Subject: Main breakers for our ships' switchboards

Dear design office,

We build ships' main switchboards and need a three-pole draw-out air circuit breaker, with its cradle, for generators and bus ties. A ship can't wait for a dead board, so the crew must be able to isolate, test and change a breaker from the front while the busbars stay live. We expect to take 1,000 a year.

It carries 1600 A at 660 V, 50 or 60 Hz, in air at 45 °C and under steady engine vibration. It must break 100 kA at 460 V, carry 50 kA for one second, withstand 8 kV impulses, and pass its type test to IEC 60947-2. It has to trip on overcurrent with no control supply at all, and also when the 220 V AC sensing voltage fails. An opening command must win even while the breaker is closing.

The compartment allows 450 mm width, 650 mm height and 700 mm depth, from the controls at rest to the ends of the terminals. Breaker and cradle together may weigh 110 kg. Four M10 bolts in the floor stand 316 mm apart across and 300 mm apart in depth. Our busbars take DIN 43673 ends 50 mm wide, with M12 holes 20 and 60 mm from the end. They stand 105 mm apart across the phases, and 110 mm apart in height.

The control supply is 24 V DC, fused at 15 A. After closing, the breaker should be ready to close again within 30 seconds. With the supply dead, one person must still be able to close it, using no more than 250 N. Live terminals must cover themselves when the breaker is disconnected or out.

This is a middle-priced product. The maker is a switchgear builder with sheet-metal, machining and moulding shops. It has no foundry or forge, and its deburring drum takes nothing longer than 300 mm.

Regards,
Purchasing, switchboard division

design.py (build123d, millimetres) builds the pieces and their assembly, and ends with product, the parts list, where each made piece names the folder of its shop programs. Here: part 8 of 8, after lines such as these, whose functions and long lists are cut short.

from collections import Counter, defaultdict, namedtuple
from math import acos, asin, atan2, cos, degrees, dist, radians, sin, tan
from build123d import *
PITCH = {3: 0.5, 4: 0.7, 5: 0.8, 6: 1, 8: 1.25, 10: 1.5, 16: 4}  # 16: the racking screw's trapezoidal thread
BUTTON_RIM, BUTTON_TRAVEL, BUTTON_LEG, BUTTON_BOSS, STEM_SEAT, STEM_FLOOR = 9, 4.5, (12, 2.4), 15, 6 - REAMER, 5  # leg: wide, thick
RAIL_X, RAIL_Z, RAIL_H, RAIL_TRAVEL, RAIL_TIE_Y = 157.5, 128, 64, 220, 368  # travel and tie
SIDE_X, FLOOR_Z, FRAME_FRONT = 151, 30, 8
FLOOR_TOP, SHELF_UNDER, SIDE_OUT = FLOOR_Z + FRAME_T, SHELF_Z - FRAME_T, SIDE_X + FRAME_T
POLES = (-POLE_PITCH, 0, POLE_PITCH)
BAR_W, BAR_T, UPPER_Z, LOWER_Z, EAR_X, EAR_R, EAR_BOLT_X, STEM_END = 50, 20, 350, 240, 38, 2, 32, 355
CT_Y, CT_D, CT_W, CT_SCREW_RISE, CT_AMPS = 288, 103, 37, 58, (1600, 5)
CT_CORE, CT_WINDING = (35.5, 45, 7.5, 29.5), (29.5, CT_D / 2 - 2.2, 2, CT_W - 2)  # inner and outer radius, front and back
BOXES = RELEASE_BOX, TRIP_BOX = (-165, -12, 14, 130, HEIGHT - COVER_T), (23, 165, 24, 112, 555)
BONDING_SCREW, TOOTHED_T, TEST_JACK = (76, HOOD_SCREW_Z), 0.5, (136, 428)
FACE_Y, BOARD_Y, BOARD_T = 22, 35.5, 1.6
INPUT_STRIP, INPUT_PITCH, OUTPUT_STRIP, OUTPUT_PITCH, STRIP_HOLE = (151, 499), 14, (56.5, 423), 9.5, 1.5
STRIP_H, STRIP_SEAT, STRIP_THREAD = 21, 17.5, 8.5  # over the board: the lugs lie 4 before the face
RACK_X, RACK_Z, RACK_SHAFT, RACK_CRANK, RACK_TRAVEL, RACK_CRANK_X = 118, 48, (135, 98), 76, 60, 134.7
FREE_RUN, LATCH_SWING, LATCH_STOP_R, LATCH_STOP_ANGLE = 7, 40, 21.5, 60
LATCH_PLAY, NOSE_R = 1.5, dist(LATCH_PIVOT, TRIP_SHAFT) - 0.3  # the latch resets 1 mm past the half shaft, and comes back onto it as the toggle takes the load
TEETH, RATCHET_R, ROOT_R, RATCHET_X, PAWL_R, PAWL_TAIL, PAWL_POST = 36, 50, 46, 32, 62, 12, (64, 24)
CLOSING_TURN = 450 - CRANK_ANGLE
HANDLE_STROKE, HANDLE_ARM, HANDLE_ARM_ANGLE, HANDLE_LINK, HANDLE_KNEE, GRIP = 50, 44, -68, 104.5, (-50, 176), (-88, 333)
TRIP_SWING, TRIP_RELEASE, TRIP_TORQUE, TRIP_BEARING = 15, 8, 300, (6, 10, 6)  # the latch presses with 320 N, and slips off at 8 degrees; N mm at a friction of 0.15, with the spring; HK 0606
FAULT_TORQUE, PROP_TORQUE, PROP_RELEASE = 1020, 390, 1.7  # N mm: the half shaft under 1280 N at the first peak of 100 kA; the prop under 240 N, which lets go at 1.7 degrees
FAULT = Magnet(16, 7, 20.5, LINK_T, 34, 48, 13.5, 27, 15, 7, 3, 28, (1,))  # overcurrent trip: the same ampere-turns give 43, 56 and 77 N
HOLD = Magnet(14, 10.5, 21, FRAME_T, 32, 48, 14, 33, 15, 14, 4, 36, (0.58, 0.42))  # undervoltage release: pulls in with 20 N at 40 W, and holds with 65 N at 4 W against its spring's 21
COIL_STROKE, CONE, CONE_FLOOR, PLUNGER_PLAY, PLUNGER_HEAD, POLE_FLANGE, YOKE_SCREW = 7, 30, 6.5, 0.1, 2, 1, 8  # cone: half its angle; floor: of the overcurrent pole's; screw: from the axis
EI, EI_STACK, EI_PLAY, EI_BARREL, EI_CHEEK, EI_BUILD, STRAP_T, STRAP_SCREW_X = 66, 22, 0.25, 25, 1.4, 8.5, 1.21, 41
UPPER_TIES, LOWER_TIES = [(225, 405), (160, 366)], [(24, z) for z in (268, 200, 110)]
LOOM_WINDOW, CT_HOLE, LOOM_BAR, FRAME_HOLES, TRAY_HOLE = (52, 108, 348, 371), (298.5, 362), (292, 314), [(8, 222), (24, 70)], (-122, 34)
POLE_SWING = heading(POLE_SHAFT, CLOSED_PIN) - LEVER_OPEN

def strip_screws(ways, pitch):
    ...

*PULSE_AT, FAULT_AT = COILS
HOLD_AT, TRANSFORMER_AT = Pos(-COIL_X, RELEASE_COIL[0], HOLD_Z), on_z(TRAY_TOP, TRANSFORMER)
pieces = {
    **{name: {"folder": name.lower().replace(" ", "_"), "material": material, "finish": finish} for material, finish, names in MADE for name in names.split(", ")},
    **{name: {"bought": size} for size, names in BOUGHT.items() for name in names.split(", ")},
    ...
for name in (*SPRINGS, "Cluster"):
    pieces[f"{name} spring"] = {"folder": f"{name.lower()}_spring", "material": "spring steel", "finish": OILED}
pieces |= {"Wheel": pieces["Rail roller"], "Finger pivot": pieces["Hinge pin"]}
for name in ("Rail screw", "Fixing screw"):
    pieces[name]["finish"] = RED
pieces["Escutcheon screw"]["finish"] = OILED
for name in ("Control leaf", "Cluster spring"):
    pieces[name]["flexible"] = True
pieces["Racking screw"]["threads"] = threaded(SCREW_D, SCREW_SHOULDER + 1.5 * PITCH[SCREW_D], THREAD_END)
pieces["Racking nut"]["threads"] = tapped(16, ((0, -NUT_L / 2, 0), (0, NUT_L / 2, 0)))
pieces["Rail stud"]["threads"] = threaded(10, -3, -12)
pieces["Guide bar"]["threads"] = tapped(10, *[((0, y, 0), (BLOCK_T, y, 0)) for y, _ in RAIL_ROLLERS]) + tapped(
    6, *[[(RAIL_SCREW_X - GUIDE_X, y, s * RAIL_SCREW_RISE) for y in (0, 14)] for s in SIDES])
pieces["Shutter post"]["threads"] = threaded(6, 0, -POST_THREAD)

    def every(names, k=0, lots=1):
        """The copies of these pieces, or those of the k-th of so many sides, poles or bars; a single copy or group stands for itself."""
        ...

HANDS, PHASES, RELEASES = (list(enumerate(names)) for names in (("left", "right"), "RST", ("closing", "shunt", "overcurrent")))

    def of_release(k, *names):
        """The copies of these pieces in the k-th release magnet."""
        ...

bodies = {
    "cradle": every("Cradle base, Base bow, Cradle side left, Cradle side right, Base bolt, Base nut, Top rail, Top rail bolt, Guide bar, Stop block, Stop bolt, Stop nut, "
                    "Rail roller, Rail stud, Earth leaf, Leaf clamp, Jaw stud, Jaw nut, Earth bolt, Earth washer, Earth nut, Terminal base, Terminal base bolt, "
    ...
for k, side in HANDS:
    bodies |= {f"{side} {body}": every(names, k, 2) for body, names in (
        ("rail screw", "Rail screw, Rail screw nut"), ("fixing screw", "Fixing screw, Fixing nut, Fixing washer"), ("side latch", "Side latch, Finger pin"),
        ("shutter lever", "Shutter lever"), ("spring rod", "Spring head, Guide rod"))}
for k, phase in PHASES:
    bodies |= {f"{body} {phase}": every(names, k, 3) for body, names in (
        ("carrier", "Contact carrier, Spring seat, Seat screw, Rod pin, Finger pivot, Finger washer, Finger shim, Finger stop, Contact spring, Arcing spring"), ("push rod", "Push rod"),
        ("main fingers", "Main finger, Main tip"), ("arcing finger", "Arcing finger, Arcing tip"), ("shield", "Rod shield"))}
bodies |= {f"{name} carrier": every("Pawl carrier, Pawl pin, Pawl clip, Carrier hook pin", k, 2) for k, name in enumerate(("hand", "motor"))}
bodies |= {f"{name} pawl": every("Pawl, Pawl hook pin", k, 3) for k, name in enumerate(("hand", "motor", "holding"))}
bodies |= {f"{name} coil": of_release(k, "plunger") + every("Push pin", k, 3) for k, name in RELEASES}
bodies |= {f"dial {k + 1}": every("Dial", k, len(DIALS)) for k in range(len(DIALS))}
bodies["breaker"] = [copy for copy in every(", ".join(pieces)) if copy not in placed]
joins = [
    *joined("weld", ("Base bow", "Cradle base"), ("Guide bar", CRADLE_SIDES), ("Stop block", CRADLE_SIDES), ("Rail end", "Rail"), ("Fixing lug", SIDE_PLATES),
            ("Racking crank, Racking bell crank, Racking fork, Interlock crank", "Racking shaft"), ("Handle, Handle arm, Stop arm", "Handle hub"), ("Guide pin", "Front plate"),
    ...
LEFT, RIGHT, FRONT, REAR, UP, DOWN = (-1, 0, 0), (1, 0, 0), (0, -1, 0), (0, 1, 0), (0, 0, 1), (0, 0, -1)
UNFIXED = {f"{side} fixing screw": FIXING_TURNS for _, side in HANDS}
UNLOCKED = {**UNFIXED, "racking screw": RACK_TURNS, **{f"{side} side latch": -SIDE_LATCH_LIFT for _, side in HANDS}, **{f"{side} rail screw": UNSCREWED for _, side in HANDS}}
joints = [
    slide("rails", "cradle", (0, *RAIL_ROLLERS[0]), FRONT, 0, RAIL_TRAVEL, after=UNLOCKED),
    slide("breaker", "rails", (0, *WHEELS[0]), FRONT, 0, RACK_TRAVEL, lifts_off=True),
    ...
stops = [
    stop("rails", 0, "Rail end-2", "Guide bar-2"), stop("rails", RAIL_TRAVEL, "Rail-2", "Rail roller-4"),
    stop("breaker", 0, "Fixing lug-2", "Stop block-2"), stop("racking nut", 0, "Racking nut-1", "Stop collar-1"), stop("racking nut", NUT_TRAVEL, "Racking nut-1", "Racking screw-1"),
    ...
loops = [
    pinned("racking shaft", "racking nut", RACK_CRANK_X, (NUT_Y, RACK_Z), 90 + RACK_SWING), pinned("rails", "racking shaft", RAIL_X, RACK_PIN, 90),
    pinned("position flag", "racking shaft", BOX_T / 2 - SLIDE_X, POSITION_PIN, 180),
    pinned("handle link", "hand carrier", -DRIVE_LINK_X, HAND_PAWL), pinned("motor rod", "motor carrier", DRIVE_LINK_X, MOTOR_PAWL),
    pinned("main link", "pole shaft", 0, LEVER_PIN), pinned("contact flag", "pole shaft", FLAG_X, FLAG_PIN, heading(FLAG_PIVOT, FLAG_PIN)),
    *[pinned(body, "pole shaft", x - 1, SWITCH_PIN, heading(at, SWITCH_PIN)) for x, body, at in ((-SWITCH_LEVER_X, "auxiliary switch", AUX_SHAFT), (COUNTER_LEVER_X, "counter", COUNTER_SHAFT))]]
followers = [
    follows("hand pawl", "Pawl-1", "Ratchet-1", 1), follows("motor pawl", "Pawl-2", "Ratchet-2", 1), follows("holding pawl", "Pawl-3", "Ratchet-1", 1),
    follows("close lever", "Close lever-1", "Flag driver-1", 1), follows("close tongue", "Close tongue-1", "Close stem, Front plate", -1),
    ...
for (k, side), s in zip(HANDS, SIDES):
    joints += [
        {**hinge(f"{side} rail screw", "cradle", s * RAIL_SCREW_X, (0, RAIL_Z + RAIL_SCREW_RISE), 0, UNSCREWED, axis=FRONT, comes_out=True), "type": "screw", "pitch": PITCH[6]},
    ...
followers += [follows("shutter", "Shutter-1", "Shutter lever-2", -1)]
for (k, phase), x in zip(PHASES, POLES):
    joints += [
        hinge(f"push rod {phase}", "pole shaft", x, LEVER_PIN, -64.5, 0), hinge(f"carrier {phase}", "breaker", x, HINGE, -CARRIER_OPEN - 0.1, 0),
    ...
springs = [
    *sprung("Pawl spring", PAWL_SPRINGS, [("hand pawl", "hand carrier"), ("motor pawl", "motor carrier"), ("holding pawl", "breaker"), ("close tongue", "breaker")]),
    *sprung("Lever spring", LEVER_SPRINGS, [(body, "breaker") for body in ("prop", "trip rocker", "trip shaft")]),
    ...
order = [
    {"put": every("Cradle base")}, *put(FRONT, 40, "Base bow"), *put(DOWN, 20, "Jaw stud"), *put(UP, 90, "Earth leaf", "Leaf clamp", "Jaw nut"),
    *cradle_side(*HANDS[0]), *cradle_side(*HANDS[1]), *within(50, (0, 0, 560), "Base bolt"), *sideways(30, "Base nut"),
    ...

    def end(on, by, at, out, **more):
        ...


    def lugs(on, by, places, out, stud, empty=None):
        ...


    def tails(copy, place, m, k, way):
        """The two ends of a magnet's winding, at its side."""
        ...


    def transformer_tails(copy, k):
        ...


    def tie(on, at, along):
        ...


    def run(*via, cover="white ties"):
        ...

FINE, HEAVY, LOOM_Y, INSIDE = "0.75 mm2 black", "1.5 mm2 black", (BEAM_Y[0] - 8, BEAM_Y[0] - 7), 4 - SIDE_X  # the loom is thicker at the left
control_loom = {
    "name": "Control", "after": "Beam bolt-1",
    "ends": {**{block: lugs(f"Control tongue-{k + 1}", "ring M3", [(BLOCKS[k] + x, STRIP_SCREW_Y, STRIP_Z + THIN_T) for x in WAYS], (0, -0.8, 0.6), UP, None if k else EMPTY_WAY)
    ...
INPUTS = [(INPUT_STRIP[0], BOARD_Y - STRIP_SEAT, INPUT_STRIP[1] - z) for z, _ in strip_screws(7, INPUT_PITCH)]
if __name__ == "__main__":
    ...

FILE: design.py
    sensing_loom = {
        "name": "Transformers", "after": "Beam bolt-1",
        "ends": {"in": lugs("Input strip-1", "ring M4", INPUTS, RIGHT, FRONT),
                 "earth": end("Trip hood-1", "ring M4", (TRIP_BOX[1] + TOOTHED_T, *BONDING_SCREW), UP, row=RIGHT),
                 **{phase: end(f"CT winding-{k + 1}", "lead", (x, CT_Y + CT_W - 6, LOWER_Z + CT_WINDING[1]), UP, row=RIGHT, pitch=3.5) for (k, phase), x in zip(PHASES, POLES)}},
        "holds": {"u": tie("Side plate right-1", (SIDE_OUT + 5, *UPPER_TIES[1]), REAR),
                  **{f"t{phase}": tie("Loom bar-1", (x + 20, LOOM_BAR[0] + 10, LOOM_BAR[1]), LEFT) for (_, phase), x in zip(PHASES, POLES)},
                  "fork": {"at": (191, 28, 445), "along": (0, 0.3, -1)}},
        "runs": [run("in", 74, (191, 24, 480), "fork"), run("fork", 73, "earth"), run("fork", 164, (180, 75, 410), (172, 125, 372), "u", 201, (168, 280, 364), (SIDE_X, *CT_HOLE), (140, 299, 335), "tT", 105, "tS", 105, "tR"),
                 *[run(f"t{phase}", 43, phase) for _, phase in PHASES]],
        "wires": [*[[f"{phase}{pin}", f"{phase}.{pin}", f"in.{2 * k + pin}", HEAVY, 5] for k, phase in PHASES for pin in (1, 2)], ["PE", "in.7", "earth.1", "1.5 mm2 green-yellow"]]}
    trip_leads = {
        "name": "Trip", "after": "Beam bolt-1",
        "ends": {"out": lugs("Output strip-1", "ring M3", [(OUTPUT_STRIP[0] + x, BOARD_Y - STRIP_SEAT, OUTPUT_STRIP[1]) for x, _ in strip_screws(2, OUTPUT_PITCH)], DOWN, FRONT),
                 "coil": tails("Overcurrent winding-1", FAULT_AT, FAULT, 0, -1)},
        "holds": {},
        "runs": [run("out", 121, (78, 7, 378), (80, 25, 333), "coil", cover="sleeve")],
        "wires": [["trip +", "out.1", "coil.1", "0.75 mm2 yellow", 0.5], ["trip -", "out.2", "coil.2", "0.75 mm2 yellow", 0.5]]}
    secondary_leads = {
        "name": "Secondary", "after": "Release board screw-1",
        "ends": {"board": {"board": "Release board-1", "ref": "J1"}, "winding": transformer_tails("Secondary winding-1", 1)},
        "holds": {},
        "runs": [run("board", 88, (-108, 56, 435), "winding", cover="twisted")],
        "wires": [[f"AC{pin}", f"board.{pin}", f"winding.{pin}", FINE, 0.5] for pin in (1, 2)]}
    magnet_leads = {
        "name": "Undervoltage magnet", "after": "Release board screw-1",
        "ends": {"board": {"board": "Release board-1", "ref": "J2"}, "pickup": tails("Pickup winding-1", HOLD_AT, HOLD, 0, 1), "holding": tails("Holding winding-1", HOLD_AT, HOLD, 1, 1)},
        "holds": {"fork": {"at": (-60, 66, 448), "along": (-0.4, -0.6, -0.7)}},
        "runs": [run("board", 44, "fork", cover="twisted"), run("fork", 30, "pickup", cover="twisted"), run("fork", 44, "holding", cover="twisted")],
        "wires": [["RAIL", "board.1", "pickup.1", FINE, 0.5], ["RAIL", "pickup.1", "holding.1", FINE, 0.3], ["HOLD", "board.2", "holding.2", FINE, 0.3], ["PICKUP", "board.3", "pickup.2", FINE, 0.5]]}

    product = {
        "name": "Draw-out air circuit breaker, three poles, 1600 A",
        "yearly": 1000,
        "pieces": pieces, "bodies": bodies, "joins": joins, "joints": joints, "stops": stops, "loops": loops, "followers": followers, "springs": springs, "order": order,
        "couples": [{"follows": "racking nut", "drive": "racking screw", "ratio": PITCH[16] / 360, "between": ["Racking nut-1", "Racking screw-1"]}],
        "slings": [[copy, "breaker", f"{body} {phase}"] for k, phase in PHASES for name, body in (("Main braid", "main fingers"), ("Arcing braid", "arcing finger")) for copy in every(name, k, 3)],

        "drives": [{"joint": "motor", "by": ["Motor-1", "Motor shaft-1"], "rated": 5, "peak": 10, "speed": 360, "brake": False},
                   *[{"joint": f"{name} coil", "by": of_release(k, "yoke", "plunger"), "rated": rated, "peak": peak, "speed": 350, "brake": False}
                     for (k, name), (rated, peak) in zip(RELEASES, ((17, 37), (17, 37), (43, 90)))],
                   {"joint": "undervoltage coil", "by": ["Undervoltage yoke-1", "Undervoltage plunger-1"], "rated": 20, "peak": 65, "speed": 350, "brake": False}],
        "show": [{"move": move, "seconds": seconds} for seconds, move in (
            (0.3, {"close button": BUTTON_TRAVEL}), (0.1, {"cam shaft": FREE_RUN, "pole shaft": 0, "trip latch": LATCH_PLAY}),
            (0.3, {"cam shaft": 148, "pole shaft": POLE_SWING, "trip latch": LATCH_PLAY}), (0.1, {"cam shaft": CLOSING_TURN}),  # closes
            (0.4, {"close button": 0, "overcurrent coil": COIL_STROKE}), (0.15, {"trip latch": 25, "pole shaft": 40}), (0.15, {"trip latch": LATCH_SWING, "pole shaft": 0}),  # trips
            (0.6, {"handle": HANDLE_STROKE, "cam shaft": 204}), (0.5, {"handle": 0}), (1, {"motor": 720, "cam shaft": 332}),  # is charged by hand and by motor
            (0.2, {"cam shaft": 360, "trip latch": 0, "pole shaft": 0}), (0.2, {"overcurrent coil": 0}),  # resets
            (0.5, UNFIXED), (1.5, UNLOCKED), (1.2, {"rails": RAIL_TRAVEL}))],  # is unscrewed, racked out and drawn
        "harnesses": [control_loom, sensing_loom, trip_leads, secondary_leads, magnet_leads],
        "stands": False, "mounted": ["Cradle base-1"],
        # the blow-on fingers stay shut at any current; rods, pins, pole shaft, frame joints, fixing screws and overcurrent trip are sized for the 220 kA peak of the 100 kA.
        # The terminal base is sized for the 105 kA peak of the 50 kA; it, and the breaking of 100 kA in the chutes, need a type test
        "spec": {"grams": 87000, "volts": 660, "amps": 1600, "hz": 50, "ka": 100, "bil_kv": 8, "watts_lost": 300,
                 "mates": [*[[copy, "bar end 50"] for copy in every("Terminal")], ["E core-1", f"EI core {EI}"], ["Transformer bobbin-1", f"EI bobbin {EI}"]],
                 "work": [{"drive": "racking screw", "by": "hand", "out": "breaker", "travel": RACK_TRAVEL}, {"drive": "handle", "by": "arm", "out": "hand carrier", "travel": 3 * 360 / TEETH},
                          *[{"drive": f"{name} coil", "by": "motor", "out": out, "travel": travel, "newtons": torque, "rated": rated} for name, out, travel, torque, rated in (
                              ("closing", "prop", PROP_RELEASE, PROP_TORQUE, 22), ("shunt", "trip shaft", TRIP_RELEASE, TRIP_TORQUE, 22), ("overcurrent", "trip shaft", TRIP_RELEASE, FAULT_TORQUE, 56))]],
                 "loads": [{"joint": "handle", "newtons": 200}],
                 "swap": {"pull": FRONT, "grip": "Finger pin-1", "release": "racking screw", "live": False, "tools": True}}}
